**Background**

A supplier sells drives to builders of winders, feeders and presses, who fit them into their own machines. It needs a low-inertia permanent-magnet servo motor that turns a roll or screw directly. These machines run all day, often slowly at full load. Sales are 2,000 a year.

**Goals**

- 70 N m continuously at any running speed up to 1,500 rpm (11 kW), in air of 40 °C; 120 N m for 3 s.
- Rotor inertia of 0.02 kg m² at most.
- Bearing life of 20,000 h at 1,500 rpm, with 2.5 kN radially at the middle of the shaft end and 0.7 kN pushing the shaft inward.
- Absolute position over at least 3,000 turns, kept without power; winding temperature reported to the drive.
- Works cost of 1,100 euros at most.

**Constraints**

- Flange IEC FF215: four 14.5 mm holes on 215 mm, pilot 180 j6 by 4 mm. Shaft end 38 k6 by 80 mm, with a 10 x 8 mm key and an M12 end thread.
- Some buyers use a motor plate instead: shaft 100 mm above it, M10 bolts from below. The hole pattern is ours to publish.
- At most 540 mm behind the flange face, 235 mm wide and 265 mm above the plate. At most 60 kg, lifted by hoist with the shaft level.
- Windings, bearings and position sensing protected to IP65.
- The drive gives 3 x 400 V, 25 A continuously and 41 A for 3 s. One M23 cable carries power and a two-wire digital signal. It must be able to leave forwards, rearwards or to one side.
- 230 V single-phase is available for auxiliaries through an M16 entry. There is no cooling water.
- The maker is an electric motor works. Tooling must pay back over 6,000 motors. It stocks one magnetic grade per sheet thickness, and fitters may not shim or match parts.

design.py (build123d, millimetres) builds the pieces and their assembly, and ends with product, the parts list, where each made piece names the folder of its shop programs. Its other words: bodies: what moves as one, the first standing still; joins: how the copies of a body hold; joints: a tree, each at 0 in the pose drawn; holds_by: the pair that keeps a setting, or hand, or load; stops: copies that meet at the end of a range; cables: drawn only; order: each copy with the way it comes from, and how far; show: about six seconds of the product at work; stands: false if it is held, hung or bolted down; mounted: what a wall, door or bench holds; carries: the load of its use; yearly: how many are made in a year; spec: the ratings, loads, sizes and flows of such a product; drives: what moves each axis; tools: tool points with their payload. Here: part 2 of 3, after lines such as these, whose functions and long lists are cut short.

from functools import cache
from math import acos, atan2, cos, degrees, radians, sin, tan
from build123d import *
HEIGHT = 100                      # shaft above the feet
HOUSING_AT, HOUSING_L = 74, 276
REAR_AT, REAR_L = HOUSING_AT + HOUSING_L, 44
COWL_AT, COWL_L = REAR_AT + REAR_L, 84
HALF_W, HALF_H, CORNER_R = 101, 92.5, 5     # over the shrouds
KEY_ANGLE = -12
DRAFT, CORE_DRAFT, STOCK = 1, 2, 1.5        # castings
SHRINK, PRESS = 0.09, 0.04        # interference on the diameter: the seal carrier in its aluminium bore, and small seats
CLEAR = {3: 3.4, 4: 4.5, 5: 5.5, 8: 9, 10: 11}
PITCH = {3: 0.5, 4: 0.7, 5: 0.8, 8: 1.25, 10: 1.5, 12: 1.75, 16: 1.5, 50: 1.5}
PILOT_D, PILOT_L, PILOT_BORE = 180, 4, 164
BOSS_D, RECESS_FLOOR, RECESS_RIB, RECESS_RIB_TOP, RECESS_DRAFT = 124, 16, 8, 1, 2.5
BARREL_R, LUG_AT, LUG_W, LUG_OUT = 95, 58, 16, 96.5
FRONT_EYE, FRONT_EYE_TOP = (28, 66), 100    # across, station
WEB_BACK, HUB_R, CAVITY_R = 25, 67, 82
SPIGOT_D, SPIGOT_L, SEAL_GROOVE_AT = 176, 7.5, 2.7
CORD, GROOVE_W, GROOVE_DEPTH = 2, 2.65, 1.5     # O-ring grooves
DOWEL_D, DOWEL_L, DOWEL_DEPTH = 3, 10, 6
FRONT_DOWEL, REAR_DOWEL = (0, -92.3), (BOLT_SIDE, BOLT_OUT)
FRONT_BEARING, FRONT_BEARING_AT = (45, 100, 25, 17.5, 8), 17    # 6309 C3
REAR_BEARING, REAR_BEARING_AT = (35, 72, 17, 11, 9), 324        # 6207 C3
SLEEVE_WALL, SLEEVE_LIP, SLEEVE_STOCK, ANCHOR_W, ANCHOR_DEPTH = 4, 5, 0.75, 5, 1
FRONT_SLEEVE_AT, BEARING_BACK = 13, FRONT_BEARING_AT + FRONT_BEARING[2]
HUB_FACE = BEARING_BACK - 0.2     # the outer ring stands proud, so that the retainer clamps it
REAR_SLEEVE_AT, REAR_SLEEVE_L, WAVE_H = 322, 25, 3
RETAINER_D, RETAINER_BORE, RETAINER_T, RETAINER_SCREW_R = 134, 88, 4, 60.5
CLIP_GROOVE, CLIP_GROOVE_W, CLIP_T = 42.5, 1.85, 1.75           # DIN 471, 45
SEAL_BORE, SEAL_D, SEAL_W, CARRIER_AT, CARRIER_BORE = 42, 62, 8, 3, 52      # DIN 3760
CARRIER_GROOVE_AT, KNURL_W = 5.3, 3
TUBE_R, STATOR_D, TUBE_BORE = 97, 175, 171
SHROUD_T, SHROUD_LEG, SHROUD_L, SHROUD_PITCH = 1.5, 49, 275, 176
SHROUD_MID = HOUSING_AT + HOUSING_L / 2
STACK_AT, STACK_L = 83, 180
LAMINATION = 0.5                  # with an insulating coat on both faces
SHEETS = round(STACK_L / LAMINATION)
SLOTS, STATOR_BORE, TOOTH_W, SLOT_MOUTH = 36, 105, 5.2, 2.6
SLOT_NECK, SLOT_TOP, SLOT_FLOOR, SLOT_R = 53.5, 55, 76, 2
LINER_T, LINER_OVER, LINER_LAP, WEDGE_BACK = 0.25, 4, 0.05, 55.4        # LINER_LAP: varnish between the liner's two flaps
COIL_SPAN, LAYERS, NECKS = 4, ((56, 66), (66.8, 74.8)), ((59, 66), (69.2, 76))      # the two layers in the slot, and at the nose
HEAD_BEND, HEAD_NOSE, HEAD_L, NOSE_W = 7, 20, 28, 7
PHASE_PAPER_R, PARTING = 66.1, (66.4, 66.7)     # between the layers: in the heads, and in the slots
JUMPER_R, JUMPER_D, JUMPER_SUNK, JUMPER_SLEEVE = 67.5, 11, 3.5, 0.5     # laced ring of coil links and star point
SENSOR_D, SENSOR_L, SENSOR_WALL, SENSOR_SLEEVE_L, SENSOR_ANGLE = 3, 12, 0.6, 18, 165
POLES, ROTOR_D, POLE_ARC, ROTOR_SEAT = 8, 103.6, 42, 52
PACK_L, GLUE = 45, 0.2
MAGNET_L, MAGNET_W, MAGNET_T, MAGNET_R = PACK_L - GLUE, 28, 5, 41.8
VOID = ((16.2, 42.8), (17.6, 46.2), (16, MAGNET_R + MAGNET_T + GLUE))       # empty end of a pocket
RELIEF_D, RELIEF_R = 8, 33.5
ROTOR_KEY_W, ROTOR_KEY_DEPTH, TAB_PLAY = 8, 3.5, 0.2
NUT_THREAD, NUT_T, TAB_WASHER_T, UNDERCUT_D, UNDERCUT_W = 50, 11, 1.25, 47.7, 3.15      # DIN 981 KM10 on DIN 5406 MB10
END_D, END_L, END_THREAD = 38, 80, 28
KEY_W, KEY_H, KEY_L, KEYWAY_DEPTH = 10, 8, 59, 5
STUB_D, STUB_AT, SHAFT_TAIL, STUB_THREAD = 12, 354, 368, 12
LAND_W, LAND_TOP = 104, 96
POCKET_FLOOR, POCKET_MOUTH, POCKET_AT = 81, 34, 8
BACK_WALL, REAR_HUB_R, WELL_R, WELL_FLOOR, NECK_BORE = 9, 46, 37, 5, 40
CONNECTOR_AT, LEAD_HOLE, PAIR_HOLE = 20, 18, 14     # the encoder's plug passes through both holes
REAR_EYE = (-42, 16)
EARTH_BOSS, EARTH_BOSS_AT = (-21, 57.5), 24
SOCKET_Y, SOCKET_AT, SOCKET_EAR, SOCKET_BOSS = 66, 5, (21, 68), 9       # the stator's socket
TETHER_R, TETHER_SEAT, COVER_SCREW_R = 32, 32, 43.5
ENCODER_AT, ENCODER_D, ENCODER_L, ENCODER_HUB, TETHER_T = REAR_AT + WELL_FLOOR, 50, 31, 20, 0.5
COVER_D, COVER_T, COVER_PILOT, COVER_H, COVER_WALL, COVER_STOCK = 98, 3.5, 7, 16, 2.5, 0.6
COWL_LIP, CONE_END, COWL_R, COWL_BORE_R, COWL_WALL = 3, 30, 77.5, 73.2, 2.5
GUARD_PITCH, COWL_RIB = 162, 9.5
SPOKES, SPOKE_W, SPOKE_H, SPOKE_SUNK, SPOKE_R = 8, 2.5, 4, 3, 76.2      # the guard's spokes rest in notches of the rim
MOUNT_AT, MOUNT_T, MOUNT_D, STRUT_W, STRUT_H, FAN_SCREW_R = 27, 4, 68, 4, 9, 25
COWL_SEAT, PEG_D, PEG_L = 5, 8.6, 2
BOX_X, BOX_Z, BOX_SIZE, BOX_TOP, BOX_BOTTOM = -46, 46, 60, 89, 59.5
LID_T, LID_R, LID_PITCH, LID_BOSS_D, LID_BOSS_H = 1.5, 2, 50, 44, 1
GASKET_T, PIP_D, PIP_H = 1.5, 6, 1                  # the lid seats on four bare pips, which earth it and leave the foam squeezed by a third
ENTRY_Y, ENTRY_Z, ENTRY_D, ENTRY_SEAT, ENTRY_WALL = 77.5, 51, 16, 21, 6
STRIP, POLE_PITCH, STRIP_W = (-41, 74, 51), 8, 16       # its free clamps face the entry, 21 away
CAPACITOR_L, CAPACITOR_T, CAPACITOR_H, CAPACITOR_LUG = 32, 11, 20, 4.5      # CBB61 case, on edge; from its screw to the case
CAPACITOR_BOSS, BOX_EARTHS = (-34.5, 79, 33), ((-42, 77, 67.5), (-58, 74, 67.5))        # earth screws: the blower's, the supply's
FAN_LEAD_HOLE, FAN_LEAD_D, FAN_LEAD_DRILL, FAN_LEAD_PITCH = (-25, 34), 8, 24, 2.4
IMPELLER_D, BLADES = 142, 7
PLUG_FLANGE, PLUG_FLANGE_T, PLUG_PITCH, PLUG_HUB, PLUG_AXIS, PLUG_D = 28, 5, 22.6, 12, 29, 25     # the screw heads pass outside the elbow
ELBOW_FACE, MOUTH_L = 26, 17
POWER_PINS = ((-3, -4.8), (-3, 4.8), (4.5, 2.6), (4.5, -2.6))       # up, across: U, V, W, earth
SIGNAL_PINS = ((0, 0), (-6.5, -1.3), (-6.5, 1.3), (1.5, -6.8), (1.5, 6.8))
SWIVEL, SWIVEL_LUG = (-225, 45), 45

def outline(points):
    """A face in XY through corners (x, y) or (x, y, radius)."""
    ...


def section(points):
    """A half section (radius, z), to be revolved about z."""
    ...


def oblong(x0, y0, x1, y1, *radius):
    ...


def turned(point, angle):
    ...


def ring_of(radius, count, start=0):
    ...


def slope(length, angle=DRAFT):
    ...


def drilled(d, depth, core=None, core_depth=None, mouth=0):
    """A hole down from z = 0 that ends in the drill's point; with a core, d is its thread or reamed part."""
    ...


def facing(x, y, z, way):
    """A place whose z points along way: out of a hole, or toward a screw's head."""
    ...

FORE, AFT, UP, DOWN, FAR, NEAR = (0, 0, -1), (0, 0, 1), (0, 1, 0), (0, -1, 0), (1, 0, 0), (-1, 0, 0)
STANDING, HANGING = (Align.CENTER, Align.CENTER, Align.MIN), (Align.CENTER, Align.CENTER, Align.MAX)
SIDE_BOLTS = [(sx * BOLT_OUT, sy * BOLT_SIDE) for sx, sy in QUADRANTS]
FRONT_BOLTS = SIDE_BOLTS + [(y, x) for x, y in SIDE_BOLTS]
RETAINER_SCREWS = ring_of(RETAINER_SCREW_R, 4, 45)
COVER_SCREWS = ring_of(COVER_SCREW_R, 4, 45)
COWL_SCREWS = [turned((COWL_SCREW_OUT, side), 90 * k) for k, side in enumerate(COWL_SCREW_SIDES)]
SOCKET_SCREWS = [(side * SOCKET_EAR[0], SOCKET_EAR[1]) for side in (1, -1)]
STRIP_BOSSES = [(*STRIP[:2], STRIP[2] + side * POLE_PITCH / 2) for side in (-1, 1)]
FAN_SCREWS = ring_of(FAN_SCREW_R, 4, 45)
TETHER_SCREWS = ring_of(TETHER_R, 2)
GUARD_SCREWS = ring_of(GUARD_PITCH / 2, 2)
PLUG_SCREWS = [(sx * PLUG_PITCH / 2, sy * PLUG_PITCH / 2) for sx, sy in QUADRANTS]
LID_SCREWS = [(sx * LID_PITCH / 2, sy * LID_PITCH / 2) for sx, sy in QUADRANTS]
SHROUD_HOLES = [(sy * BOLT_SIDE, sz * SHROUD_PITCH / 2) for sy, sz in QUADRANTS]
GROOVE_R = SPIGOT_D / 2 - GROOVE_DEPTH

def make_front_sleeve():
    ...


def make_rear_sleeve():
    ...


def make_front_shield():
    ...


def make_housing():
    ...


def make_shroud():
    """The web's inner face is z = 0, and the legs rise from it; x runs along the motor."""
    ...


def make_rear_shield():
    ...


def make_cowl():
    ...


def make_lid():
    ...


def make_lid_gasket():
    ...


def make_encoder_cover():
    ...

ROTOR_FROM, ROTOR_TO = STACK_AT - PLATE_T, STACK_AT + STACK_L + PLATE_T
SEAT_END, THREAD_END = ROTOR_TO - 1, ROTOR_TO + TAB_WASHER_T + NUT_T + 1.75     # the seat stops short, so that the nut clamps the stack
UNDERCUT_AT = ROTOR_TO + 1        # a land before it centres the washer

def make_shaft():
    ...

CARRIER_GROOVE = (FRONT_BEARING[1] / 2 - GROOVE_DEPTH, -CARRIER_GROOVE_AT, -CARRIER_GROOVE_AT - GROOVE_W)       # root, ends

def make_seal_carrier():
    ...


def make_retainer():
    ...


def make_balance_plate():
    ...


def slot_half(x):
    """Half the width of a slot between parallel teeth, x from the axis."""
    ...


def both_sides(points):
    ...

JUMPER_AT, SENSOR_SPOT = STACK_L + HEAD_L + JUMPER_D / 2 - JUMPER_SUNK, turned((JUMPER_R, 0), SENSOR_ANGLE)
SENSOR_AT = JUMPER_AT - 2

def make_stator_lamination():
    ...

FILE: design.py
def make_slot_liner():
    """Lies in the slot on the x axis, and wraps the coils: its two flaps are folded over each other under the wedge.
    The strip that parts the two layers runs on under the phase paper; it is one with the liner"""
    t, over, under = LINER_T, WEDGE_BACK, WEDGE_BACK + LINER_T + LINER_LAP
    wall = lambda x, side, inset=0: (x, side * (slot_half(x) - inset))
    floor = lambda side, inset: (*wall(SLOT_FLOOR - inset, side, inset), SLOT_R - inset)
    wrap = [wall(over, -1, 0.1), wall(over, 1), floor(1, 0), floor(-1, 0), wall(under, -1), wall(under, 1, t + 0.1),
            wall(under + t, 1, t + 0.1), wall(under + t, -1, t), floor(-1, t), floor(1, t), wall(over + t, 1, t), wall(over + t, -1, 0.1)]
    with BuildPart() as liner:
        extrude(Plane.XY.offset(-LINER_OVER) * outline(wrap), STACK_L + 2 * LINER_OVER, dir=AFT)
        extrude(Plane.XY.offset(-HEAD_BEND) * outline(both_sides([wall(x, 1, t / 2) for x in PARTING])), STACK_L + 2 * HEAD_BEND, dir=AFT)
    return liner.part


def make_slot_wedge():
    with BuildPart() as wedge:
        profile = both_sides([(SLOT_NECK, SLOT_MOUTH / 2), (SLOT_TOP, slot_half(SLOT_TOP)), (WEDGE_BACK, slot_half(WEDGE_BACK))])
        extrude(Plane.XY.offset(-LINER_OVER) * outline(profile), STACK_L + 2 * LINER_OVER, dir=AFT)
    return wedge.part


TWIST = COIL_SPAN * 180 / SLOTS


def make_phase_paper(way, reach):
    """The papers of one winding head, from the stack's end along way: a band between the two layers, and a leaf
    wherever two coils of different phases lie side by side (the coils are grouped 2, 1, 2, 1). All are drawn as one"""
    t, inner, outer = LINER_T, NECKS[0][0] - 1, NECKS[1][1] - 0.1
    blade = lambda x0, x1, angle, z: Plane.XY.offset(way * z) * outline([turned(p, angle) for p in oblong(x0, -t / 2, x1, t / 2)])
    with BuildPart() as leaf:
        loft([blade(LAYERS[0][0] - 1, LAYERS[0][1], -TWIST, HEAD_BEND), blade(inner, NECKS[0][1], 0, HEAD_NOSE)], ruled=True)
        loft([blade(LAYERS[1][0], LAYERS[1][1] + 1, TWIST, HEAD_BEND), blade(NECKS[1][0], outer, 0, HEAD_NOSE)], ruled=True)
        extrude(blade(inner, outer, 0, HEAD_NOSE), reach - HEAD_NOSE, dir=(0, 0, way))
    with BuildPart() as paper:
        revolve(section(oblong(PHASE_PAPER_R, way * LINER_OVER, PHASE_PAPER_R + t, way * HEAD_NOSE)))
        add([leaf.part.rotate(Axis.Z, (k + 0.5) * 360 / SLOTS) for k in range(SLOTS) if k % 3])
    return paper.part


def make_front_phase_paper():
    return make_phase_paper(-1, HEAD_L + 1)


def make_rear_phase_paper():
    """It ends under the ring of links."""
    return make_phase_paper(1, HEAD_L - JUMPER_SUNK - 0.1)


def make_winding():
    """Two-layer lap winding: each coil lies high in one slot and low in the fourth after it, and its ends turn in a nose."""
    with BuildPart() as coil:
        for layer, (x0, x1), way in zip(LAYERS, NECKS, (-1, 1)):
            side = both_sides([(x, slot_half(x) - LINER_T) for x in layer])
            side = [turned(p, way * TWIST) for p in side]
            neck = both_sides([(x0, NOSE_W / 2), (x1, NOSE_W / 2)])
            stations = [(neck, -HEAD_NOSE), (side, -HEAD_BEND), (side, STACK_L + HEAD_BEND), (neck, STACK_L + HEAD_NOSE)]
            loft([Plane.XY.offset(z) * outline(points) for points, z in stations], ruled=True)
        inner, outer, rise = NECKS[0][0], NECKS[1][1], HEAD_L - HEAD_NOSE
        for z, way in ((-HEAD_NOSE, -1), (STACK_L + HEAD_NOSE, 1)):
            nose = [(inner, z), (outer, z), (outer, z + way * rise, rise - 1), (inner, z + way * rise, rise - 1)]
            extrude(section(nose), NOSE_W / 2, both=True)
    with BuildPart() as winding:
        half = JUMPER_D / 2
        revolve(section(oblong(JUMPER_R - half, JUMPER_AT - half, JUMPER_R + half, JUMPER_AT + half, 3)).rotate(Axis.Z, 180 / SLOTS))
        with Locations((*SENSOR_SPOT, SENSOR_AT - SENSOR_WALL)):
            Cylinder(SENSOR_D / 2 + SENSOR_WALL + 0.04, JUMPER_D, align=STANDING, mode=Mode.SUBTRACT)
        with PolarLocations(0, SLOTS):
            add(coil.part)
    return winding.part


def make_lacing_band():
    """Glass tape round the noses of a winding head."""
    with BuildPart() as band:
        revolve(section(oblong(NECKS[1][1] + 0.05, -4, NECKS[1][1] + 0.85, 4)))
    return band.part


def make_link_sleeve():
    """Each coil link and the star point lie in a glass sleeve of their own; they are drawn as one skin over the ring"""
    skin = lambda t: [(JUMPER_R - JUMPER_D / 2 - t, JUMPER_SUNK - JUMPER_D / 2 + 0.1), (JUMPER_R - JUMPER_D / 2 - t, JUMPER_D / 2 + t, 3 + t),
                      (JUMPER_R + JUMPER_D / 2 + t, JUMPER_D / 2 + t, 3 + t), (JUMPER_R + JUMPER_D / 2 + t, JUMPER_SUNK - JUMPER_D / 2 + 0.1)]
    with BuildPart() as sleeving:
        revolve(section(skin(JUMPER_SLEEVE) + skin(0.03)[::-1]))
        with Locations(SENSOR_SPOT):
            Cylinder(SENSOR_D / 2 + SENSOR_WALL + 0.2, JUMPER_D, align=STANDING, mode=Mode.SUBTRACT)
    return sleeving.part


def make_sensor_sleeve():
    """Shut at its end, and 10 longer than the winding is deep round it: reinforced insulation between the winding and the encoder's circuit."""
    bore = SENSOR_D / 2 + 0.02
    with BuildPart() as sleeving:
        revolve(section([(0, -SENSOR_WALL), (bore + SENSOR_WALL, -SENSOR_WALL), (bore + SENSOR_WALL, SENSOR_SLEEVE_L), (bore, SENSOR_SLEEVE_L), (bore, 0), (0, 0)]))
    return sleeving.part


def make_winding_sensor():
    with BuildPart() as sensor:
        Cylinder(SENSOR_D / 2, SENSOR_L, align=STANDING)
    return sensor.part


# ---------------------------------------------------------------- rotor
def pocket_points():
    """A magnet pocket on the x axis, with its two locating ribs and empty ends."""
    side = MAGNET_W / 2 + GLUE
    return both_sides([(MAGNET_R, side), (VOID[0][1], side), *((x, y) for y, x in VOID)])


def pole_notch():
    """Where two arched poles meet."""
    half, centre = radians(180 / POLES), ROTOR_D / 2 - POLE_ARC
    return centre * cos(half) + (POLE_ARC ** 2 - (centre * sin(half)) ** 2) ** 0.5


def rotor_tab():
    return oblong(ROTOR_SEAT / 2 - ROTOR_KEY_DEPTH + 0.3, (TAB_PLAY - ROTOR_KEY_W) / 2, ROTOR_SEAT / 2 + 1, (ROTOR_KEY_W - TAB_PLAY) / 2)


def make_rotor_lamination():
    notches, crowns = ring_of(pole_notch(), POLES, -180 / POLES), ring_of(ROTOR_D / 2, POLES)
    with BuildPart() as sheet:
        with BuildSketch():
            with BuildLine():
                for k in range(POLES):
                    ThreePointArc(notches[k], crowns[k], notches[(k + 1) % POLES])
            make_face()
            Circle((ROTOR_SEAT - PRESS) / 2, mode=Mode.SUBTRACT)
            add(outline(rotor_tab()))
            with PolarLocations(0, POLES):
                add(outline(pocket_points()), mode=Mode.SUBTRACT)
            with PolarLocations(RELIEF_R, POLES):
                Circle(RELIEF_D / 2, mode=Mode.SUBTRACT)
        extrude(amount=LAMINATION)
    return sheet.part


def make_magnet():
    with BuildPart() as magnet:
        Box(MAGNET_T, MAGNET_W, MAGNET_L, align=(Align.MIN, Align.CENTER, Align.MIN))
    return magnet.part


# ---------------------------------------------------------------- bought: bearings, seals, clips
def race(bearing):
    bore, outside, width, ball, count = bearing
    pitch = (bore + outside) / 4
    return pitch, pitch - 0.3 * ball, pitch + 0.3 * ball


def make_inner_ring(bearing):
    """With the balls."""
    bore, outside, width, ball, count = bearing
    pitch, shoulder, _ = race(bearing)
    with BuildPart() as ring:
        revolve(section([(bore / 2, 0, 1), (shoulder, 0), (shoulder, width), (bore / 2, width, 1)]))
        with Locations((0, 0, width / 2)):
            with PolarLocations(pitch, count):
                Sphere(ball / 2)
    return ring.part


def make_outer_ring(bearing):
    """With both seals."""
    bore, outside, width, ball, count = bearing
    pitch, inner, shoulder = race(bearing)
    with BuildPart() as ring:
        revolve(section([(shoulder, 0), (outside / 2, 0, 1), (outside / 2, width, 1), (shoulder, width), (shoulder, width - 0.5), (inner + 0.05, width - 0.5),
                         (inner + 0.05, width - 2), (shoulder, width - 2), (shoulder, 2), (inner + 0.05, 2), (inner + 0.05, 0.5), (shoulder, 0.5)]))
        with Locations((0, 0, width / 2)):
            Torus(pitch, ball / 2 + 0.1, mode=Mode.SUBTRACT)
    return ring.part


def make_shaft_seal():
    a, b, w = SEAL_BORE / 2, SEAL_D / 2 + 0.1, SEAL_W
    with BuildPart() as seal:
        revolve(section([(b, 0, 0.6), (b, w), (b - 2, w), (b - 2, 2.5), (a + 4, 2.5), (a + 3.5, w - 1), (a + 1, w - 1), (a - 0.3, w - 2.5), (a + 1.2, 2.5),
                         (a, 0.6), (a + 1, 0), (a + 4, 0), (a + 4.5, 0.7), (a + 5, 0)]))
    return seal.part


def make_o_ring(bore, cord):
    with BuildPart() as ring:
        Torus((bore + cord) / 2, cord / 2)
    return ring.part


def make_circlip():
    r = CLIP_GROOVE / 2
    with BuildPart() as clip:
        with BuildSketch():
            with Locations((-1, 0)):
                Circle(r + 3.7)
            with Locations((r + 3.2, 4.6), (r + 3.2, -4.6)):
                Circle(3.4)
                Circle(1.25, mode=Mode.SUBTRACT)
            Circle(r, mode=Mode.SUBTRACT)
            with Locations((r, 0)):
                Rectangle(16, 3, mode=Mode.SUBTRACT)
        extrude(amount=CLIP_T)
    return clip.part


def make_wave_spring():
    """Four waves, 5.5 high when free, which press with 160 N; drawn only 0.3 higher than its gap"""
    t, steps, rise = 0.6, 8, WAVE_H + 0.3 - 0.6
    outer, inner = REAR_BEARING[1] / 2 - 0.5, REAR_BEARING[1] / 2 - SLEEVE_LIP + 0.3
    with BuildPart() as half_wave:
        heights = [rise * (1 - cos(radians(180 * k / steps))) / 2 - 0.15 for k in range(steps + 1)]
        loft([section(oblong(inner, z, outer, z + t)).rotate(Axis.Z, 45 * k / steps) for k, z in enumerate(heights)])
        mirror(about=Plane.XZ)
    with BuildPart() as spring:
        with PolarLocations(0, 4):
            add(half_wave.part)
    return spring.part


def make_rotor_nut():
    r = NUT_THREAD / 2
    with BuildPart() as nut:
        revolve(section([(r, 0), (30.5, 0), (35, 2.6), (35, NUT_T), (r, NUT_T)]))
        with PolarLocations(35, 4):
            Box(5, 6, NUT_T, align=STANDING, mode=Mode.SUBTRACT)
    return nut.part


def make_tab_washer():
    """The inner tab lies in the keyway; one outer tab is drawn as bent into the nut."""
    with BuildPart() as washer:
        with BuildSketch():
            Circle(30.5)
            Circle(NUT_THREAD / 2 + 0.05, mode=Mode.SUBTRACT)
            add(outline(oblong(22.6, -3, 26, 3)))
            add([outline([turned(p, 90 + k * 360 / 13) for p in oblong(29, -2.8, 37 if k else 33.8, 2.8)]) for k in range(13)])
        extrude(amount=TAB_WASHER_T)
        with Locations((0, 33.2, 0)):
            Box(5.6, 1.2, 6, align=STANDING)
    return washer.part


def make_key():
    """Square at the shaft's end, round at the other."""
    with BuildPart() as key:
        extrude(Plane.YZ * outline([(-KEY_W / 2, 0), (KEY_W / 2, 0), (KEY_W / 2, KEY_L, KEY_W / 2), (-KEY_W / 2, KEY_L, KEY_W / 2)]), KEY_H, dir=FAR)
        chamfer(key.faces().sort_by(Axis.X)[-1].edges(), 0.4)
    return key.part


# ---------------------------------------------------------------- bought: screws and the like
SOCKET_HEADS = {3: (5.5, 2.5), 4: (7, 3), 5: (8.5, 4), 8: (13, 6)}          # ISO 4762: head, key
LOCK_T = 0.6
BUTTON_HEADS = {3: (5.7, 1.65, 2), 4: (7.6, 2.2, 2.5), 5: (9.5, 2.75, 3)}   # ISO 7380: head, height, key


def make_screw(d, length, crown, key, socket):
    with BuildPart() as screw:
        revolve(section([(0, -length), (0.38 * d, -length), (d / 2, 0.12 * d - length), (d / 2, 0), *crown, (0, crown[-1][1])]))
        with BuildSketch(Plane.XY.offset(crown[-1][1])):
            RegularPolygon(key / 2, 6, major_radius=False)
        extrude(amount=-socket, mode=Mode.SUBTRACT)
    return screw.part


def make_cap_screw(d, length):
    head, key = SOCKET_HEADS[d]
    return make_screw(d, length, [(head / 2, 0), (head / 2, 0.9 * d), (0.45 * head, d)], key, 0.55 * d)


def make_button_screw(d, length):
    head, height, key = BUTTON_HEADS[d]
    return make_screw(d, length, [(head / 2, 0), (head / 2, 0.15 * height), (0.45 * head, 0.4 * height), (0.2 * head, height)], key, 0.7 * height)


def make_washer():
    with BuildPart() as washer:
        revolve(section(oblong(5.3 / 2, 0, 10 / 2, 1)))
    return washer.part


def make_lock_washer(d):
    with BuildPart() as washer:
        with BuildSketch():
            Circle(d)
            Circle((d + 0.3) / 2, mode=Mode.SUBTRACT)
            with PolarLocations(d, 10):
                Rectangle(0.4 * d, 0.15 * d, mode=Mode.SUBTRACT)
        extrude(amount=LOCK_T)
    return washer.part


def make_lead_sleeve(hole, length):
    """Gathers the leads, and keeps them off the edges of their hole."""
    with BuildPart() as sleeve:
        revolve(section(oblong(hole / 2 - 0.7, -length, hole / 2 + 0.1, 0)))
    return sleeve.part


def make_dowel():
    with BuildPart() as dowel:
        Cylinder(DOWEL_D / 2, DOWEL_L, align=STANDING)
        chamfer(dowel.edges().filter_by(GeomType.CIRCLE), 0.3)
    return dowel.part


def make_lifting_eye():
    with BuildPart() as eye:
        revolve(section([(0, -12), (3.2, -12), (4, -11.2), (4, 0), (7, 0), (7, 2.5, 0.8), (4, 5), (0, 5)]))
        with Locations((0, 0, 18)):
            Torus(12.6, 2.5, rotation=(90, 0, 0))
    return eye.part


def make_ring_lug(d):
    """A crimp lug for that screw; its barrel points along x."""
    with BuildPart() as lug:
        with BuildSketch():
            Circle(d)
            Rectangle(d + 6, d - 1, align=(Align.MIN, Align.CENTER))
            Circle(CLEAR[d] / 2, mode=Mode.SUBTRACT)
        extrude(amount=1)
        with Locations((d + 4, 0, d / 2)):
            Cylinder(d / 2 - 0.1, 6, rotation=(0, 90, 0))
    return lug.part


def make_label(length, width, radius, lean=0):
    """A blank label bent over a barrel: its middle lies on the y axis, and it runs along z."""
    end = radius - slope(length, lean)
    with BuildPart() as label:
        with BuildSketch(Plane.XZ):
            RectangleRounded(width, length, 2.5, align=(Align.CENTER, Align.MIN))
        extrude(amount=-radius - 1)
        revolve(section([(radius, 0), (radius + 0.3, 0), (end + 0.3, length), (end, length)]), mode=Mode.INTERSECT)
    return label.part


# ---------------------------------------------------------------- bought: encoder
ENCODER_SOCKET = (0, 14)


def make_encoder_body():
    """With its spring tether and the socket for its plug."""
    r, hub, seat = ENCODER_D / 2, ENCODER_HUB / 2 + 0.05, TETHER_SEAT - WELL_FLOOR
    with BuildPart() as body:
        revolve(section([(hub, 5), (r, 5), (r, ENCODER_L, 1.5), (hub, ENCODER_L), (hub, 16.05), (hub + 2.05, 16.05), (hub + 2.05, 9.95), (hub, 9.95)]))
        with BuildSketch(Plane.XY.offset(seat)):
            SlotCenterToCenter(2 * TETHER_R, 8)
            Circle(r + 2)
            Circle(r - 1, mode=Mode.SUBTRACT)
            with Locations(*TETHER_SCREWS):
                Circle(CLEAR[3] / 2, mode=Mode.SUBTRACT)
        extrude(amount=TETHER_T)
        with Locations((*ENCODER_SOCKET, ENCODER_L)):
            Box(12.2, 5.2, 8, mode=Mode.SUBTRACT)
    return body.part


def make_encoder_hub():
    r, floor = ENCODER_HUB / 2, SHAFT_TAIL - ENCODER_AT
    with BuildPart() as hub:
        revolve(section([(STUB_D / 2, 2), (r, 2), (r, 10), (r + 2, 10), (r + 2, 16), (r, 16), (r, ENCODER_L - 1), (5, ENCODER_L - 1), (5, floor + 10),
                         (CLEAR[5] / 2, floor + 10), (CLEAR[5] / 2, floor), (STUB_D / 2, floor)]))
    return hub.part


def make_encoder_plug():
    with BuildPart() as plug:
        Box(12.24, 5.24, 7, align=STANDING)
    return plug.part


# ---------------------------------------------------------------- bought: the stator's plug and socket
# Both are built from the seat of the socket's ears; the plug comes from -z.
SOCKET_W, SOCKET_H, SOCKET_L, SOCKET_WALL, SOCKET_FLOOR, SOCKET_EAR_T = 30, 20, 20, 2, 8, 3
STATOR_PLUG_END, LATCH_AT, LATCH_BARB = 30, 14, 0.6
PHASE_POLES, SENSOR_POLES = [(x, 4) for x in (-9, 0, 9)], [(x, -6) for x in (-1.5, 1.5)]


def make_stator_socket():
    side = SOCKET_W / 2
    with BuildPart() as socket:
        with BuildSketch():
            with Locations((0, SOCKET_EAR[1] - SOCKET_Y)):
                SlotCenterToCenter(2 * SOCKET_EAR[0], 8)
            with Locations(*[(x, y - SOCKET_Y) for x, y in SOCKET_SCREWS]):
                Circle(CLEAR[3] / 2, mode=Mode.SUBTRACT)
        extrude(amount=-SOCKET_EAR_T)
        Box(SOCKET_W, SOCKET_H, SOCKET_L, align=HANGING)
        with BuildSketch(Plane.XY.offset(-SOCKET_FLOOR)):       # mouth and keyway
            Rectangle(SOCKET_W - 2 * SOCKET_WALL + 0.2, SOCKET_H - 2 * SOCKET_WALL + 0.2)
            with Locations((-6, SOCKET_H / 2 - SOCKET_WALL)):
                Rectangle(3.4, 2.2)
        extrude(amount=SOCKET_FLOOR - SOCKET_L, mode=Mode.SUBTRACT)
        extrude(section([(side, -LATCH_AT - 0.1), (side + 0.9, -LATCH_AT - 0.1), (side, -LATCH_AT - 3)]), 3, both=True)       # the catch
    return socket.part


def make_stator_plug():
    """With its key and its latch."""
    side, end = SOCKET_W / 2 + 0.9, -STATOR_PLUG_END
    with BuildPart() as plug:
        with BuildSketch(Plane.XY.offset(-SOCKET_FLOOR)):
            Rectangle(SOCKET_W - 2 * SOCKET_WALL, SOCKET_H - 2 * SOCKET_WALL)
            with Locations((-6, SOCKET_H / 2 - SOCKET_WALL)):
                Rectangle(3, 2)
        extrude(amount=SOCKET_FLOOR + end)
        latch = [(0, end), (side + 1.4, end), (side + 1.4, 2 - LATCH_AT), (side + 0.2, 2 - LATCH_AT), (side - LATCH_BARB, -LATCH_AT), (side + 0.2, -LATCH_AT), (side + 0.2, end + 2), (0, end + 2)]
        extrude(section(latch), 3, both=True)
    return plug.part


# ---------------------------------------------------------------- bought: blower
def make_blower_motor():
    """Flange and inner stator of the outer-rotor motor; the flange lies on z = 0."""
    with BuildPart() as motor:
        revolve(section([(0, 0), (32, 0), (32, 7, 1), (27.5, 7), (27.5, 35, 2), (4.03, 35), (4.03, 16), (6.03, 16), (6.03, 11.95), (0, 11.95)]))
        with Locations(*[facing(x, y, 0, FORE) for x, y in FAN_SCREWS]):
            add(drilled(4, 8), mode=Mode.SUBTRACT)
    return motor.part


def make_impeller():
    """The outer rotor with its blades; they drive the air toward -z when it turns right-handed about z."""
    with BuildPart() as blade:
        loft([Plane((r, 0, 28), x_dir=(0, cos(radians(angle)), sin(radians(angle))), z_dir=FAR) * outline(oblong(-chord / 2, -0.9, chord / 2, 0.9))
              for r, chord, angle in ((30, 30, 52), (50, 46, 36), (IMPELLER_D / 2 + 1, 54, 27))])
        revolve(section(oblong(31, 0, IMPELLER_D / 2, 50)), mode=Mode.INTERSECT)
    with BuildPart() as impeller:
        revolve(section([(0, 12), (6, 12), (6, 15.95), (4, 15.95), (4, 37), (28.2, 37), (28.2, 8), (33.5, 8), (33.5, 44, 3), (0, 44)]))
        with PolarLocations(0, BLADES):
            add(blade.part)
    return impeller.part


def make_guard():
    """Wire rings on eight spokes. Two spokes end in eyes; the others lie in the notches of the cowl's rim."""
    bottom, eye_t, rings = (0, 0, -SPOKE_SUNK), 2, range(7, 71, 7)
    with BuildPart() as guard:
        with Locations(bottom):
            for k in range(SPOKES // 2):
                Box(2 * (SPOKE_R if k else COWL_BORE_R), SPOKE_W, SPOKE_H, rotation=(0, 0, k * 360 / SPOKES), align=STANDING)
        with Locations(*ring_of((rings[-1] + 1.5 + GUARD_PITCH / 2) / 2, 2)):
            Box(GUARD_PITCH / 2 - rings[-1] - 1.5, SPOKE_W, eye_t, align=STANDING)
        with Locations(*GUARD_SCREWS):
            Cylinder(4.5, eye_t, align=STANDING)
            Hole(CLEAR[4] / 2)
        with Locations((0, 0, SPOKE_H - SPOKE_SUNK + 0.5)):
            for r in rings:
                Torus(r, 1.25 if r == rings[-1] else 1, rotation=(0, 0, 180 / SPOKES))
    return guard.part


def make_terminal_strip():
    """Three poles along x; wires enter from both sides along y."""
    with BuildPart() as strip:
        Box(3 * POLE_PITCH, STRIP_W, 4, align=STANDING)
        with GridLocations(POLE_PITCH, 0, 3, 1):
            Box(5, STRIP_W, 9, align=STANDING)
            with GridLocations(0, 10, 1, 2):
                Cylinder(2.3, 13, align=STANDING)
        with GridLocations(POLE_PITCH, 0, 2, 1):
            Cylinder(3.1, 20, align=STANDING, mode=Mode.SUBTRACT)
            Cylinder(3.1, 4, align=STANDING)
            Hole(CLEAR[3] / 2)
    return strip.part


def make_capacitor():
    """The hole of its lug is the origin."""
    with BuildPart() as capacitor:
        with Locations((CAPACITOR_LUG + CAPACITOR_L / 2, 0, 0)):
            Box(CAPACITOR_L, CAPACITOR_T, CAPACITOR_H)
        fillet(capacitor.edges().filter_by(Axis.X), 1)
        Box(10, 8, 2, align=STANDING)
        Hole(CLEAR[3] / 2)
    return capacitor.part


def make_lead_bush():
    """Seals round each of the blower's four leads."""
    with BuildPart() as bush:
        Cylinder(FAN_LEAD_D / 2 + 0.3, 8, align=STANDING)
        with GridLocations(FAN_LEAD_PITCH, FAN_LEAD_PITCH, 2, 2):
            Hole(1.5 / 2)
    return bush.part


def make_entry_plug():
    """Shuts the cable entry until the installer screws a gland in its place."""
    with BuildPart() as plug:
        revolve(section([(5.5, -7), (ENTRY_D / 2, -7), (ENTRY_D / 2, 0), (10, 0), (10, 3, 1), (0, 3), (0, -1), (5.5, -1)]))
        with Locations((0, 0, 3)):
            Box(12, 1.8, 2, align=HANGING, mode=Mode.SUBTRACT)
    return plug.part


# ---------------------------------------------------------------- bought: connector; z is up, and the mouth faces -x
def swivel_lug(middle):
    return Solid.revolve(section(oblong(10.5, PLUG_HUB - 2.5, 12.2, PLUG_HUB)), SWIVEL_LUG, Axis.Z).rotate(Axis.Z, middle - SWIVEL_LUG / 2)


def make_connector_base():
    with BuildPart() as base:
        with BuildSketch():
            RectangleRounded(PLUG_FLANGE, PLUG_FLANGE, 3)
            with Locations(*PLUG_SCREWS):
                Circle(3.2 / 2, mode=Mode.SUBTRACT)
        extrude(amount=PLUG_FLANGE_T)
        revolve(section([(0, 0), (11, 0), (11, PLUG_HUB), (10, PLUG_HUB), (10, PLUG_HUB + 5), (0, PLUG_HUB + 5)]))
        add(swivel_lug(SWIVEL[1] + SWIVEL_LUG))
        Hole(17 / 2)
        revolve(section(oblong(9.5, 0, 11.5, 1.15)), mode=Mode.SUBTRACT)
    return base.part


def make_connector_elbow():
    r = PLUG_D / 2
    with BuildPart() as elbow:
        with Locations((0, 0, PLUG_HUB)):       # the upright, mitred to the barrel
            Cylinder(r, PLUG_AXIS + r - PLUG_HUB, align=STANDING)
        cheek = r - 0.2
        arch = [(-cheek, PLUG_HUB), (cheek, PLUG_HUB), (cheek, PLUG_AXIS + cheek, cheek), (-cheek, PLUG_AXIS + cheek, cheek)]
        extrude(Plane.YZ * outline(arch), PLUG_D, both=True, mode=Mode.INTERSECT)
        revolve(section([(0, 0), (r + 0.1, 0), (r + 0.1, PLUG_AXIS + r, 4), (0, PLUG_AXIS + r)]), mode=Mode.INTERSECT)
        add(swivel_lug(0))
        with Locations(facing(0, 0, PLUG_AXIS, NEAR)):
            Cylinder(cheek - 0.1, ELBOW_FACE, align=STANDING)
            Cylinder(10, ELBOW_FACE, align=STANDING, mode=Mode.SUBTRACT)
        with Locations((0, 0, PLUG_AXIS)):
            Sphere(9.9, mode=Mode.SUBTRACT)
        revolve(section([(0, 0), (11.05, 0), (11.05, PLUG_HUB), (10.02, PLUG_HUB), (10.02, PLUG_HUB + 5.2), (9.5, PLUG_HUB + 5.2), (9.5, PLUG_AXIS), (0, PLUG_AXIS)]), mode=Mode.SUBTRACT)
    return elbow.part


def make_connector_mouth():
    """Along z from the elbow's face: locking collar, then the M23 nose."""
    with BuildPart() as mouth:
        revolve(section([(9, -4), (10, -4), (10, 0), (13.5, 0, 0.5), (13.5, 3), (13, 3), (13, 4), (13.5, 4), (13.5, 7, 0.5), (11.5, 7),
                         (11.5, MOUTH_L - 4), (10.6, MOUTH_L - 4), (10.6, MOUTH_L), (9, MOUTH_L)]))
    return mouth.part


def make_connector_insert():
    with BuildPart() as insert:
        with BuildSketch(Plane.XY.offset(-4)):
            Circle(9)
            with Locations(*POWER_PINS):
                Circle(1, mode=Mode.SUBTRACT)
            with Locations(*SIGNAL_PINS):
                Circle(0.5, mode=Mode.SUBTRACT)
        extrude(amount=MOUTH_L + 2)
    return insert.part


def make_contact(d):
    with BuildPart() as contact:
        revolve(section([(0, -7), (d / 2 + 0.6, -7), (d / 2 + 0.6, -4), (d / 2, -4), (d / 2, MOUTH_L - 0.5, 0.4 * d), (0, MOUTH_L - 0.5)]))
    return contact.part


# ---------------------------------------------------------------- assembly
MOTOR = Location(Plane((0, 0, HEIGHT), x_dir=(0, 1, 0), z_dir=(1, 0, 0)))
CONNECTOR = Location((REAR_AT + CONNECTOR_AT, 0, HEIGHT + LAND_TOP))
MOUTH = CONNECTOR * facing(-ELBOW_FACE, 0, PLUG_AXIS, NEAR)
FAN_AT, PACKS = COWL_AT + MOUNT_AT + MOUNT_T, round(STACK_L / PACK_L)
GROOVE_MID = SEAL_GROOVE_AT + GROOVE_W / 2
RATING_LABEL, WARNING_LABEL, BLOWER_LABEL = (85, 80, 54), (171, 40, 28), (428, 40, 26)      # station, length, width
SERIAL_LABEL, SERIAL_LABEL_ANGLE = (2, 10, 18), 8
EYE_TURNS, EARTH_LUG_TURN, BOX_LUG_TURN, BLOWER_LABEL_ANGLE = (46, -65), -35, 15, 66


def at(station, turn=0):
    return MOTOR * Location((0, 0, station), (0, 0, turn))


def on(x, y, station, way=AFT, turn=0):
    return MOTOR * facing(x, y, station, way) * Rot(0, 0, turn)


def in_box(x, y, z, lift=0, turn=0):
    return on(x, y + lift, COWL_AT + z, UP, turn)


if __name__ == "__main__":
    stator_sheet, rotor_sheet, liner, wedge, magnet = make_stator_lamination(), make_rotor_lamination(), make_slot_liner(), make_slot_wedge(), make_magnet()
    plate, band, shroud, eye, dowel, washer = make_balance_plate(), make_lacing_band(), make_shroud(), make_lifting_eye(), make_dowel(), make_washer()
    shield_ring, power_contact, signal_contact = make_o_ring(2 * GROOVE_R, CORD), make_contact(2), make_contact(1)
    m8x35, m8x25, m5x16, m4x10, m3x10, m3x8, m3x6 = (make_cap_screw(*size) for size in ((8, 35), (8, 25), (5, 16), (4, 10), (3, 10), (3, 8), (3, 6)))
    button5, button4, button3 = make_button_screw(5, 12), make_button_screw(4, 10), make_button_screw(3, 8)
    m4x8, lock5, lock4 = make_cap_screw(4, 8), make_lock_washer(5), make_lock_washer(4)
    shroud_screws = [(way[0], y, SHROUD_MID + z, way) for way in (NEAR, FAR) for y, z in SHROUD_HOLES]
    assembly = Compound(children=[
        at(HOUSING_AT) * make_housing(),  # Housing-1
        at(0) * make_front_shield(),  # Front shield-1
        at(REAR_AT) * make_rear_shield(),  # Rear shield-1
        at(COWL_AT) * make_cowl(),  # Cowl-1
        *[Location(Plane((SHROUD_MID, side * (HALF_W - SHROUD_T), HEIGHT), x_dir=(1, 0, 0), z_dir=(0, -side, 0))) * shroud for side in (-1, 1)],  # Shroud
        *[on(side * HALF_W, y, s, way) * washer for side, y, s, way in shroud_screws],  # Shroud washer
        *[on(side * (HALF_W + 1), y, s, way) * button5 for side, y, s, way in shroud_screws],  # Shroud screw
        *[on(x, y, LUG_AT, FORE) * m8x35 for x, y in FRONT_BOLTS],  # Front bolt
        *[on(x, y, REAR_AT + POCKET_AT) * m8x25 for x, y in SIDE_BOLTS],  # Rear bolt
        on(*FRONT_DOWEL, HOUSING_AT + DOWEL_DEPTH - DOWEL_L) * dowel,  # Dowel-1
        on(*REAR_DOWEL, REAR_AT - DOWEL_DEPTH) * dowel,  # Dowel-2
        *[at(s) * shield_ring for s in (HOUSING_AT + GROOVE_MID, REAR_AT - GROOVE_MID)],  # Shield O-ring
        on(FRONT_EYE[0], FRONT_EYE_TOP, FRONT_EYE[1], UP, EYE_TURNS[0]) * eye,  # Lifting eye-1

        on(REAR_EYE[0], LAND_TOP, REAR_AT + REAR_EYE[1], UP, EYE_TURNS[1]) * eye,  # Lifting eye-2
        at(RATING_LABEL[0]) * make_label(*RATING_LABEL[1:], TUBE_R),  # Rating label-1
        at(WARNING_LABEL[0]) * make_label(*WARNING_LABEL[1:], TUBE_R),  # Warning label-1
        at(BLOWER_LABEL[0], BLOWER_LABEL_ANGLE) * make_label(*BLOWER_LABEL[1:], COWL_R - slope(BLOWER_LABEL[0] - COWL_AT - CONE_END), DRAFT),  # Blower label-1
        at(SERIAL_LABEL[0], SERIAL_LABEL_ANGLE) * make_label(*SERIAL_LABEL[1:], BOSS_D / 2 + slope(SERIAL_LABEL[0] + PILOT_L + STOCK, RECESS_DRAFT), -RECESS_DRAFT),  # Serial label-1

        *[at(STACK_AT + k * LAMINATION) * stator_sheet for k in range(SHEETS)],  # Stator lamination
        *[at(STACK_AT, k * 360 / SLOTS) * liner for k in range(SLOTS)],  # Slot liner
        *[at(STACK_AT, k * 360 / SLOTS) * wedge for k in range(SLOTS)],  # Slot wedge
        at(STACK_AT) * make_winding(),  # Winding-1
        *[at(s) * band for s in (STACK_AT - HEAD_NOSE + 2, STACK_AT + STACK_L + HEAD_NOSE - 2)],  # Lacing band
        at(STACK_AT) * make_front_phase_paper(),  # Front phase paper-1
        at(STACK_AT + STACK_L) * make_rear_phase_paper(),  # Rear phase paper-1
        at(STACK_AT + JUMPER_AT) * make_link_sleeve(),  # Link sleeve-1
        on(*SENSOR_SPOT, STACK_AT + SENSOR_AT) * make_sensor_sleeve(),  # Sensor sleeve-1
        on(*SENSOR_SPOT, STACK_AT + SENSOR_AT) * make_winding_sensor(),  # Winding sensor-1
        on(0, SOCKET_Y, REAR_AT + SOCKET_AT) * make_stator_plug(),  # Stator plug-1
        on(0, SOCKET_Y, REAR_AT + SOCKET_AT) * make_stator_socket(),  # Stator socket-1
        *[on(x, y, REAR_AT + SOCKET_AT - SOCKET_EAR_T, FORE) * m3x8 for x, y in SOCKET_SCREWS],  # Socket screw

        at(0, KEY_ANGLE) * make_shaft(),  # Shaft-1
        at(-END_L, KEY_ANGLE) * Pos(END_D / 2 - KEYWAY_DEPTH, 0, 0) * make_key(),  # Key-1
        *[at(STACK_AT + k * LAMINATION, KEY_ANGLE) * rotor_sheet for k in range(SHEETS)],  # Rotor lamination
        *[at(STACK_AT + k * PACK_L, KEY_ANGLE + pole * 360 / POLES) * Pos(MAGNET_R, 0, 0) * magnet for k in range(PACKS) for pole in range(POLES)],  # Magnet
        *[on(0, 0, s, FORE, -KEY_ANGLE) * plate for s in (STACK_AT, ROTOR_TO)],  # Balance plate
        at(ROTOR_TO, KEY_ANGLE) * make_tab_washer(),  # Tab washer-1
        at(ROTOR_TO + TAB_WASHER_T, KEY_ANGLE) * make_rotor_nut(),  # Rotor nut-1

        at(HUB_FACE) * make_front_sleeve(),  # Front sleeve-1
        at(FRONT_BEARING_AT) * make_outer_ring(FRONT_BEARING),  # Front bearing outer-1
        at(FRONT_BEARING_AT) * make_inner_ring(FRONT_BEARING),  # Front bearing inner-1
        at(FRONT_BEARING_AT - CLIP_T) * make_circlip(),  # Circlip-1
        at(BEARING_BACK) * make_retainer(),  # Bearing retainer-1
        *[on(x, y, BEARING_BACK + RETAINER_T) * lock5 for x, y in RETAINER_SCREWS],  # Retainer washer
        *[on(x, y, BEARING_BACK + RETAINER_T + LOCK_T) * button5 for x, y in RETAINER_SCREWS],  # Retainer screw
        on(0, 0, CARRIER_AT, FORE) * make_seal_carrier(),  # Seal carrier-1
        at(CARRIER_AT + CARRIER_GROOVE_AT + GROOVE_W / 2) * make_o_ring(2 * CARRIER_GROOVE[0], CORD),  # Carrier O-ring-1
        at(CARRIER_AT) * make_shaft_seal(),  # Shaft seal-1
        on(0, 0, REAR_SLEEVE_AT, FORE) * make_rear_sleeve(),  # Rear sleeve-1
        at(REAR_BEARING_AT) * make_outer_ring(REAR_BEARING),  # Rear bearing outer-1
        at(REAR_BEARING_AT) * make_inner_ring(REAR_BEARING),  # Rear bearing inner-1
        at(REAR_BEARING_AT + REAR_BEARING[2]) * make_wave_spring(),  # Wave spring-1

        at(ENCODER_AT) * make_encoder_body(),  # Encoder body-1
        at(ENCODER_AT) * make_encoder_hub(),  # Encoder hub-1
        at(SHAFT_TAIL + 10) * make_cap_screw(5, 20),  # Encoder screw-1
        *[on(x, y, REAR_AT + TETHER_SEAT + TETHER_T) * m3x6 for x, y in TETHER_SCREWS],  # Tether screw
        on(*ENCODER_SOCKET, ENCODER_AT + ENCODER_L - 4) * make_encoder_plug(),  # Encoder plug-1
        at(COWL_AT) * make_encoder_cover(),  # Encoder cover-1
        at(COWL_AT - 2 - GROOVE_W / 2) * make_o_ring(2 * (WELL_R - GROOVE_DEPTH), CORD),  # Cover O-ring-1
        *[on(x, y, COWL_AT + COVER_T) * m4x10 for x, y in COVER_SCREWS],  # Cover screw
        on(*EARTH_BOSS, REAR_AT + EARTH_BOSS_AT, FORE, EARTH_LUG_TURN) * make_ring_lug(5),  # Earth lug-1
        on(*EARTH_BOSS, REAR_AT + EARTH_BOSS_AT - 1, FORE) * make_lock_washer(5),  # Earth washer-1
        on(*EARTH_BOSS, REAR_AT + EARTH_BOSS_AT - 1 - LOCK_T, FORE) * make_cap_screw(5, 10),  # Earth screw-1

        on(0, WELL_R + 10, REAR_AT + CONNECTOR_AT, UP) * make_lead_sleeve(PAIR_HOLE, 10),  # Pair sleeve-1
        CONNECTOR * make_lead_sleeve(LEAD_HOLE, LAND_TOP - CAVITY_R),  # Lead sleeve-1
        CONNECTOR * make_connector_base(),  # Connector base-1
        CONNECTOR * Pos(0, 0, 0.4) * make_o_ring(19.5, 1.5),  # Connector O-ring-1
        *[CONNECTOR * Pos(x, y, PLUG_FLANGE_T) * m3x10 for x, y in PLUG_SCREWS],  # Connector screw
        CONNECTOR * make_connector_elbow(),  # Connector elbow-1
        MOUTH * make_connector_mouth(),  # Connector mouth-1
        MOUTH * make_connector_insert(),  # Connector insert-1
        *[MOUTH * Pos(*pin) * power_contact for pin in POWER_PINS],  # Power contact
        *[MOUTH * Pos(*pin) * signal_contact for pin in SIGNAL_PINS],  # Signal contact

        *[on(x, y, COWL_AT + COWL_SEAT) * m5x16 for x, y in COWL_SCREWS],  # Cowl screw
        at(FAN_AT) * make_blower_motor(),  # Blower motor-1
        at(FAN_AT) * make_impeller(),  # Impeller-1
        *[on(x, y, COWL_AT + MOUNT_AT, FORE) * lock4 for x, y in FAN_SCREWS],  # Blower washer
        *[on(x, y, COWL_AT + MOUNT_AT - LOCK_T, FORE) * m4x10 for x, y in FAN_SCREWS],  # Blower screw
        at(COWL_AT + COWL_L) * make_guard(),  # Guard-1
        *[on(x, y, COWL_AT + COWL_L + 2) * button4 for x, y in GUARD_SCREWS],  # Guard screw
        in_box(FAN_LEAD_HOLE[0], 66.5, FAN_LEAD_HOLE[1]) * make_lead_bush(),  # Lead bush-1
        in_box(*STRIP, 0, 90) * make_terminal_strip(),  # Terminal strip-1
        *[in_box(*boss, 4) * button3 for boss in STRIP_BOSSES],  # Strip screw
        in_box(*CAPACITOR_BOSS, 0, 180) * make_capacitor(),  # Capacitor-1
        in_box(*CAPACITOR_BOSS, 2) * m3x6,  # Capacitor screw-1
        in_box(*BOX_EARTHS[0], 0, BOX_LUG_TURN) * make_ring_lug(4),  # Blower earth lug-1
        *[in_box(*boss, lug) * lock4 for boss, lug in zip(BOX_EARTHS, (1, 0))],  # Blower earth washer
        *[in_box(*boss, lug + LOCK_T) * m4x8 for boss, lug in zip(BOX_EARTHS, (1, 0))],  # Blower earth screw
        on(BOX_X - BOX_SIZE / 2, ENTRY_Y, COWL_AT + ENTRY_Z, NEAR) * make_entry_plug(),  # Entry plug-1
        in_box(BOX_X, BOX_TOP, BOX_Z) * make_lid_gasket(),  # Lid gasket-1
        in_box(BOX_X, BOX_TOP, BOX_Z, PIP_H) * make_lid(),  # Box lid-1
        *[in_box(BOX_X + x, BOX_TOP, BOX_Z + z, PIP_H + LID_T) * m3x8 for x, z in LID_SCREWS],  # Lid screw
    ])


# ---------------------------------------------------------------- product
def copies(piece, count, first=1):
    return [f"{piece}-{k}" for k in range(first, first + count)]


def put(names, way=None, travel=30, **more):
    """A step of the assembly; way is given in the pieces' axes."""
    step = {"put": [names] if isinstance(names, str) else names, **more}
    return step if way is None else {**step, "from": [way[2], way[0], way[1]], "travel": travel}


def spot(x, y, station):
    return [station, x, HEIGHT + y]


def lead(d, colour, *points):
    """A wire through (x, y, station, way) on the frame, or (x, y, station, way, body)."""
    return {"d": d, "finish": f"{colour} plastic", "through": [[p[4] if len(p) > 4 else "frame", spot(*p[:3]), [p[3][2], p[3][0], p[3][1]]] for p in points]}


LEADS_AT, RING_TOP, PLUG_BACK = REAR_AT + CONNECTOR_AT, STACK_AT + JUMPER_AT + JUMPER_D / 2, REAR_AT + SOCKET_AT - STATOR_PLUG_END


def to_contact(pin, along):
    """Up through the connector's base, and forward to the back of a contact."""
    up, across = pin
    return [(across, CAVITY_R, LEADS_AT + along, UP), (across, LAND_TOP + PLUG_HUB + 3, LEADS_AT + along, UP),
            (across, LAND_TOP + PLUG_AXIS + up, LEADS_AT - ELBOW_FACE + 7, FORE, "elbow")]


def phase_lead(colour, pole, pin, along):
    """From the back of the stator's socket to the connector."""
    return lead(3.2, colour, (pole[0], SOCKET_Y + pole[1], REAR_AT + SOCKET_AT, AFT), *to_contact(pin, along))


def stator_lead(d, colour, start, rise, bend, radius, pole):
    """From start = (x, y, station) on the winding head, in a free arc round the housing's wall to the stator's plug.
    The arc is its slack: enough to draw the plug 35 out and mate it before the rear shield goes home, and too little to reach the shaft."""
    x, y = pole[0], SOCKET_Y + pole[1]
    first, last = degrees(atan2(start[1], start[0])), degrees(atan2(y, x))
    way = 1 if start[0] > 0 else -1
    first, last = (first + 90) % 360 - 90 + way * degrees(bend / radius), last - way * degrees(bend / radius)
    arc = [(*turned((radius, 0), angle), start[2] + rise, (*turned((0, way), angle), 0)) for angle in (first + (last - first) * k / 3 for k in range(4))]
    return lead(d, colour, (*start, AFT), *arc, (x, y, PLUG_BACK, AFT))


def from_encoder(x):
    """Out of the encoder's plug, round in the cover and out through the hub."""
    back, out, bend = ENCODER_AT + ENCODER_L + 3, 31, 8.5
    return [(x, ENCODER_SOCKET[1], back, AFT), (x, out - bend, back + bend, UP), (x, out, back, FORE), (x, out, LEADS_AT + bend, FORE), (x, out + bend, LEADS_AT, UP)]


def sensor_lead(colour, x, pole):
    """From the encoder to the back of the stator's socket."""
    return lead(1.3, colour, *from_encoder(x), (x, REAR_HUB_R + 4, LEADS_AT, UP), (pole[0], SOCKET_Y + pole[1], REAR_AT + SOCKET_AT, FORE))


def blower_lead(colour, dx, dz, y, end):
    """Up through the bush, back along the far wall at the height y, and into a clamp at end = (x, z)."""
    x, z = FAN_LEAD_HOLE[0] + dx * FAN_LEAD_PITCH / 2, COWL_AT + FAN_LEAD_HOLE[1] + dz * FAN_LEAD_PITCH / 2
    bend, last = 4.6, COWL_AT + end[1]
    return lead(1.5, colour, (x, (32 ** 2 - x ** 2) ** 0.5, z, UP), (x, y - bend, z, UP), (x, y, z + bend, AFT), (x, y, last - bend, AFT), (x - bend, y, last, NEAR), (end[0], y, last, NEAR))


def capacitor_lead(dz, y, clamp):
    x, z = CAPACITOR_BOSS[0] - CAPACITOR_LUG, COWL_AT + CAPACITOR_BOSS[2] + dz
    return lead(1, "black", (x, y, z, FAR), (clamp[0], y, z, FAR), (clamp[0] + 4.5, y - 1, (z + COWL_AT + clamp[1]) / 2, AFT), (clamp[0], STRIP[1] + 8.3, COWL_AT + clamp[1], NEAR))


BLACK = "#222224 paint"
STATOR, ROTOR, MAGNETS = copies("Stator lamination", SHEETS), copies("Rotor lamination", SHEETS), copies("Magnet", PACKS * POLES)
LINERS, WEDGES, CONTACTS = copies("Slot liner", SLOTS), copies("Slot wedge", SLOTS), copies("Power contact", 4) + copies("Signal contact", 5)
ELBOW = ["Connector elbow-1", "Connector mouth-1", "Connector insert-1", *CONTACTS]
CLAMPS = [(STRIP[0] + STRIP_W / 2, STRIP[2] + k * POLE_PITCH) for k in (-1, 0, 1)]      # on the blower's side: capacitor, line, neutral
PHASES, PAPERS = ("black", "brown", "grey"), ["Front phase paper-1", "Rear phase paper-1"]
PER_PACK = SHEETS // PACKS
PLUG = "M23 hybrid motor connector, angled and rotatable, 630 V 30 A, 4 power and 5 signal contacts"
ENCODER = "absolute encoder 50 mm, 23 bit x 4096 turns, two-wire digital, 7 to 12 V, blind hollow shaft 12, spring tether"
BEARING = "ball bearing {}-2RS C3 {} x {} x {}, FKM seals, polyurea grease for 150 C"
STATOR_PLUG = "keyed latching wire {}, 3 poles 630 V 41 A and 2 signal poles with reinforced separation, 150 C"
BLOWER = "axial fan 142 mm with outer-rotor capacitor motor, 230 V 50 W 2800 rpm, thermal cut-out"


def made(folder, material, finish):
    return {"folder": folder, "material": material, "finish": finish}


def bought(name, finish, material, grams, **more):
    return {"bought": name, "finish": finish, "material": material, "grams": grams, **more}


def screw(name, finish="blackened steel"):
    return {"bought": name, "finish": finish}


def rotor_pack(k):
    """Sheets are stacked to a magnet's length, and their eight magnets glued in; the dimples that lock the sheets together are left out"""
    sheets = ROTOR[k * PER_PACK:(k + 1) * PER_PACK]
    return {"group": f"pack {k + 1}", "steps": [put(sheets[0]), *[put(sheet, AFT, 5) for sheet in sheets[1:]], put(MAGNETS[k * POLES:(k + 1) * POLES], AFT, PACK_L + 5)]}


def o_ring(size):
    return {"bought": f"ORING {size}", "material": "rubber FKM"}


def thread(male, d, start, end):
    return {"male": male, "d": d, "pitch": PITCH[d], "from": start, "to": end}


product = {
    "name": "Fan-cooled servo motor, 215 frame",
    "yearly": 2000,
    "pieces": {
        "Housing": made("housing", "aluminium 6063-T6", BLACK),
        "Front shield": made("front_shield", "aluminium A356", "aluminium"),
        "Rear shield": made("rear_shield", "aluminium A356", BLACK),
        "Cowl": made("cowl", "aluminium A380", BLACK),
        "Shroud": made("shroud", "steel DC01", "#2c2b2d paint"),
        "Shaft": {**made("shaft", "steel C45", "steel"), "threads": [
            thread(True, NUT_THREAD, [0, 0, THREAD_END], [0, 0, UNDERCUT_AT + UNDERCUT_W]), thread(False, 12, [0, 0, -END_L], [0, 0, END_THREAD - END_L]),
            thread(False, 5, [0, 0, SHAFT_TAIL], [0, 0, SHAFT_TAIL - STUB_THREAD])]},
        "Stator lamination": made("stator_lamination", "electrical steel M400-50A", "steel"),
        "Rotor lamination": made("rotor_lamination", "electrical steel M400-50A", "steel"),
        "Balance plate": made("balance_plate", "stainless steel 304", "stainless steel"),
        "Front sleeve": made("front_sleeve", "steel C45", "steel"),
        "Rear sleeve": made("rear_sleeve", "steel C45", "steel"),
        "Bearing retainer": made("bearing_retainer", "mild steel S235", "zinc steel"),
        "Seal carrier": made("seal_carrier", "free-cutting steel 11SMnPb30", "#96874e zinc"),       # passivated yellow
        "Encoder cover": made("encoder_cover", "aluminium A380", "aluminium"),
        "Box lid": made("box_lid", "aluminium 5052-H32", "aluminium"),
        "Lid gasket": made("lid_gasket", "foam", "black rubber"),      # closed-cell EPDM
        # only the wire is bought: the maker winds 36 coils of 8 turns, 3 strands in hand, in star; drawn as solid bundles
        "Winding": bought("enamelled copper wire 1.25 mm, class H, wound as a three-phase motor winding 400 V 25 A", "copper", "copper", 5300),
        "Slot liner": bought("aramid paper slot liner 0.25 mm", "#e6dcc0 plastic", "card", 2.6, flexible=True),
        "Slot wedge": bought("glass laminate slot wedge 4.5 x 1.9", "#b9a85a plastic", "phenolic laminate", 2.4),
        "Front phase paper": bought("aramid phase paper 0.25 mm, cut for the front head", "#e6dcc0 plastic", "card", 6, flexible=True),
        "Rear phase paper": bought("aramid phase paper 0.25 mm, cut for the rear head", "#e6dcc0 plastic", "card", 6, flexible=True),
        "Link sleeve": bought("silicone-coated glass sleeving 0.5 mm, 4 kV, class H", "#d8b878 plastic", "fabric", 9),
        "Sensor sleeve": bought("closed-end sleeve of glass braid over two polyimide films, 4.2 x 3 x 18, reinforced insulation 4 kV", "white plastic", "fabric", 0.3),
        "Stator plug": bought(STATOR_PLUG.format("plug"), "#d9d4c4 plastic", "PBT-GF30 V0", 16),
        "Stator socket": bought(STATOR_PLUG.format("socket with ears"), "#d9d4c4 plastic", "PBT-GF30 V0", 16),
        "Lacing band": bought("glass lacing tape 8 mm", "#e8dfc4 plastic", "fabric", 5),
        "Winding sensor": bought("PT1000 temperature sensor 3 x 12", "stainless steel", "stainless steel 304", 0.4),
        "Magnet": bought("NdFeB N38UH block magnet 44.8 x 28 x 5, nickel plated", "nickel", "NdFeB", 47),
        "Key": bought("DIN 6885 AB parallel key 10 x 8 x 59", "steel", "steel C45", 36),
        "Rotor nut": bought("DIN 981 KM10 shaft nut M50x1.5", "steel", "steel C45", 140, threads=[thread(False, NUT_THREAD, [0, 0, 0], [0, 0, NUT_T])]),
        "Tab washer": bought("DIN 5406 MB10 tab washer", "steel", "steel DC01", 16),
        "Front bearing outer": bought(BEARING.format(6309, *FRONT_BEARING), "steel", "bearing steel 100Cr6", 440),
        "Front bearing inner": bought(BEARING.format(6309, *FRONT_BEARING), "steel", "bearing steel 100Cr6", 400),
        "Rear bearing outer": bought(BEARING.format(6207, *REAR_BEARING), "steel", "bearing steel 100Cr6", 155),
        "Rear bearing inner": bought(BEARING.format(6207, *REAR_BEARING), "steel", "bearing steel 100Cr6", 135),
        "Circlip": bought("DIN 471 circlip 45 x 1.75", "blackened steel", "spring steel", 8, flexible=True),
        "Wave spring": bought("bearing preload wave spring 71 x 62.6 x 0.6, free height 5.5", "blackened steel", "spring steel", 4, flexible=True),
        "Shaft seal": bought("DIN 3760 AS shaft seal 42 x 62 x 8 FKM", "black rubber", "rubber FKM", 22),
        "Shield O-ring": o_ring("173x2"),
        "Carrier O-ring": o_ring("97x2"),
        "Cover O-ring": o_ring("71x2"),
        "Connector O-ring": o_ring("19.5x1.5"),
        "Encoder body": bought(ENCODER, "dark grey plastic", "aluminium 6061-T6", 150),
        "Encoder hub": bought(ENCODER, "stainless steel", "stainless steel 304", 50),
        "Encoder plug": bought("keyed encoder plug, 4 poles", "white plastic", "PA6", 1),
        "Connector base": bought(PLUG, BLACK, "zinc", 27),
        "Connector elbow": bought(PLUG, BLACK, "zinc", 60),
        "Connector mouth": bought(PLUG, "nickel", "brass C360", 30),
        "Connector insert": bought(PLUG, "#8e1f14 plastic", "PBT-GF30 V0", 8),
        "Power contact": bought(PLUG, "nickel", "brass C360", 1),
        "Signal contact": bought(PLUG, "nickel", "brass C360", 0.3),
        "Blower motor": bought(BLOWER, "black paint", "steel DC01", 480, threads=[thread(False, 4, [x, y, 0], [x, y, 8]) for x, y in FAN_SCREWS]),
        "Impeller": bought(BLOWER, "black paint", "steel DC01", 370),
        "Guard": bought("wire fan guard 150 with eight spokes, holes 162 apart", "blackened steel", "mild steel S235", 110),
        "Terminal strip": bought("terminal strip, 3 poles 2.5 mm2 450 V", "white plastic", "PA6 V0", 8),
        "Capacitor": bought("motor run capacitor CBB61 1.5 uF 450 V AC with lug", "black plastic", "PP V0", 11),
        "Lead bush": bought("rubber sealing grommet 8.6 x 8 for four wires of 1.5", "black rubber", "rubber NBR", 0.5),
        "Entry plug": bought("blanking plug M16x1.5 with sealing lip", "#303032 plastic", "PA6", 2, threads=[thread(True, ENTRY_D, [0, 0, 0], [0, 0, -7])]),
        "Earth lug": bought("ring terminal M5, 4 mm2", "tin", "copper", 2),
        "Blower earth lug": bought("ring terminal M4, 1.5 mm2", "tin", "copper", 1),
        "Earth washer": bought("DIN 6798 A toothed lock washer 5.3", "zinc steel", "spring steel", 0.3),
        "Blower earth washer": bought("DIN 6798 A toothed lock washer 4.3", "zinc steel", "spring steel", 0.2),
        "Retainer washer": bought("DIN 6798 A toothed lock washer 5.3", "zinc steel", "spring steel", 0.3),
        "Blower washer": bought("DIN 6798 A toothed lock washer 4.3", "zinc steel", "spring steel", 0.2),
        "Pair sleeve": bought("silicone cable sleeve 14 x 12.6 x 10", "#a5432c rubber", "silicone", 0.4),
        "Lead sleeve": bought("silicone cable sleeve 18 x 16.6 x 14", "#a5432c rubber", "silicone", 0.7),
        "Lifting eye": bought("lifting eye bolt M8 x 12, eye 20", "blackened steel", "steel C45", 21, threads=[thread(True, 8, [0, 0, 0], [0, 0, -12])]),
        "Rating label": bought("adhesive polyester label 80 x 54", "#b4b4b6 plastic", "PET", 1),
        "Warning label": bought("adhesive polyester label 40 x 28", "#d9c9a0 plastic", "PET", 0.3),
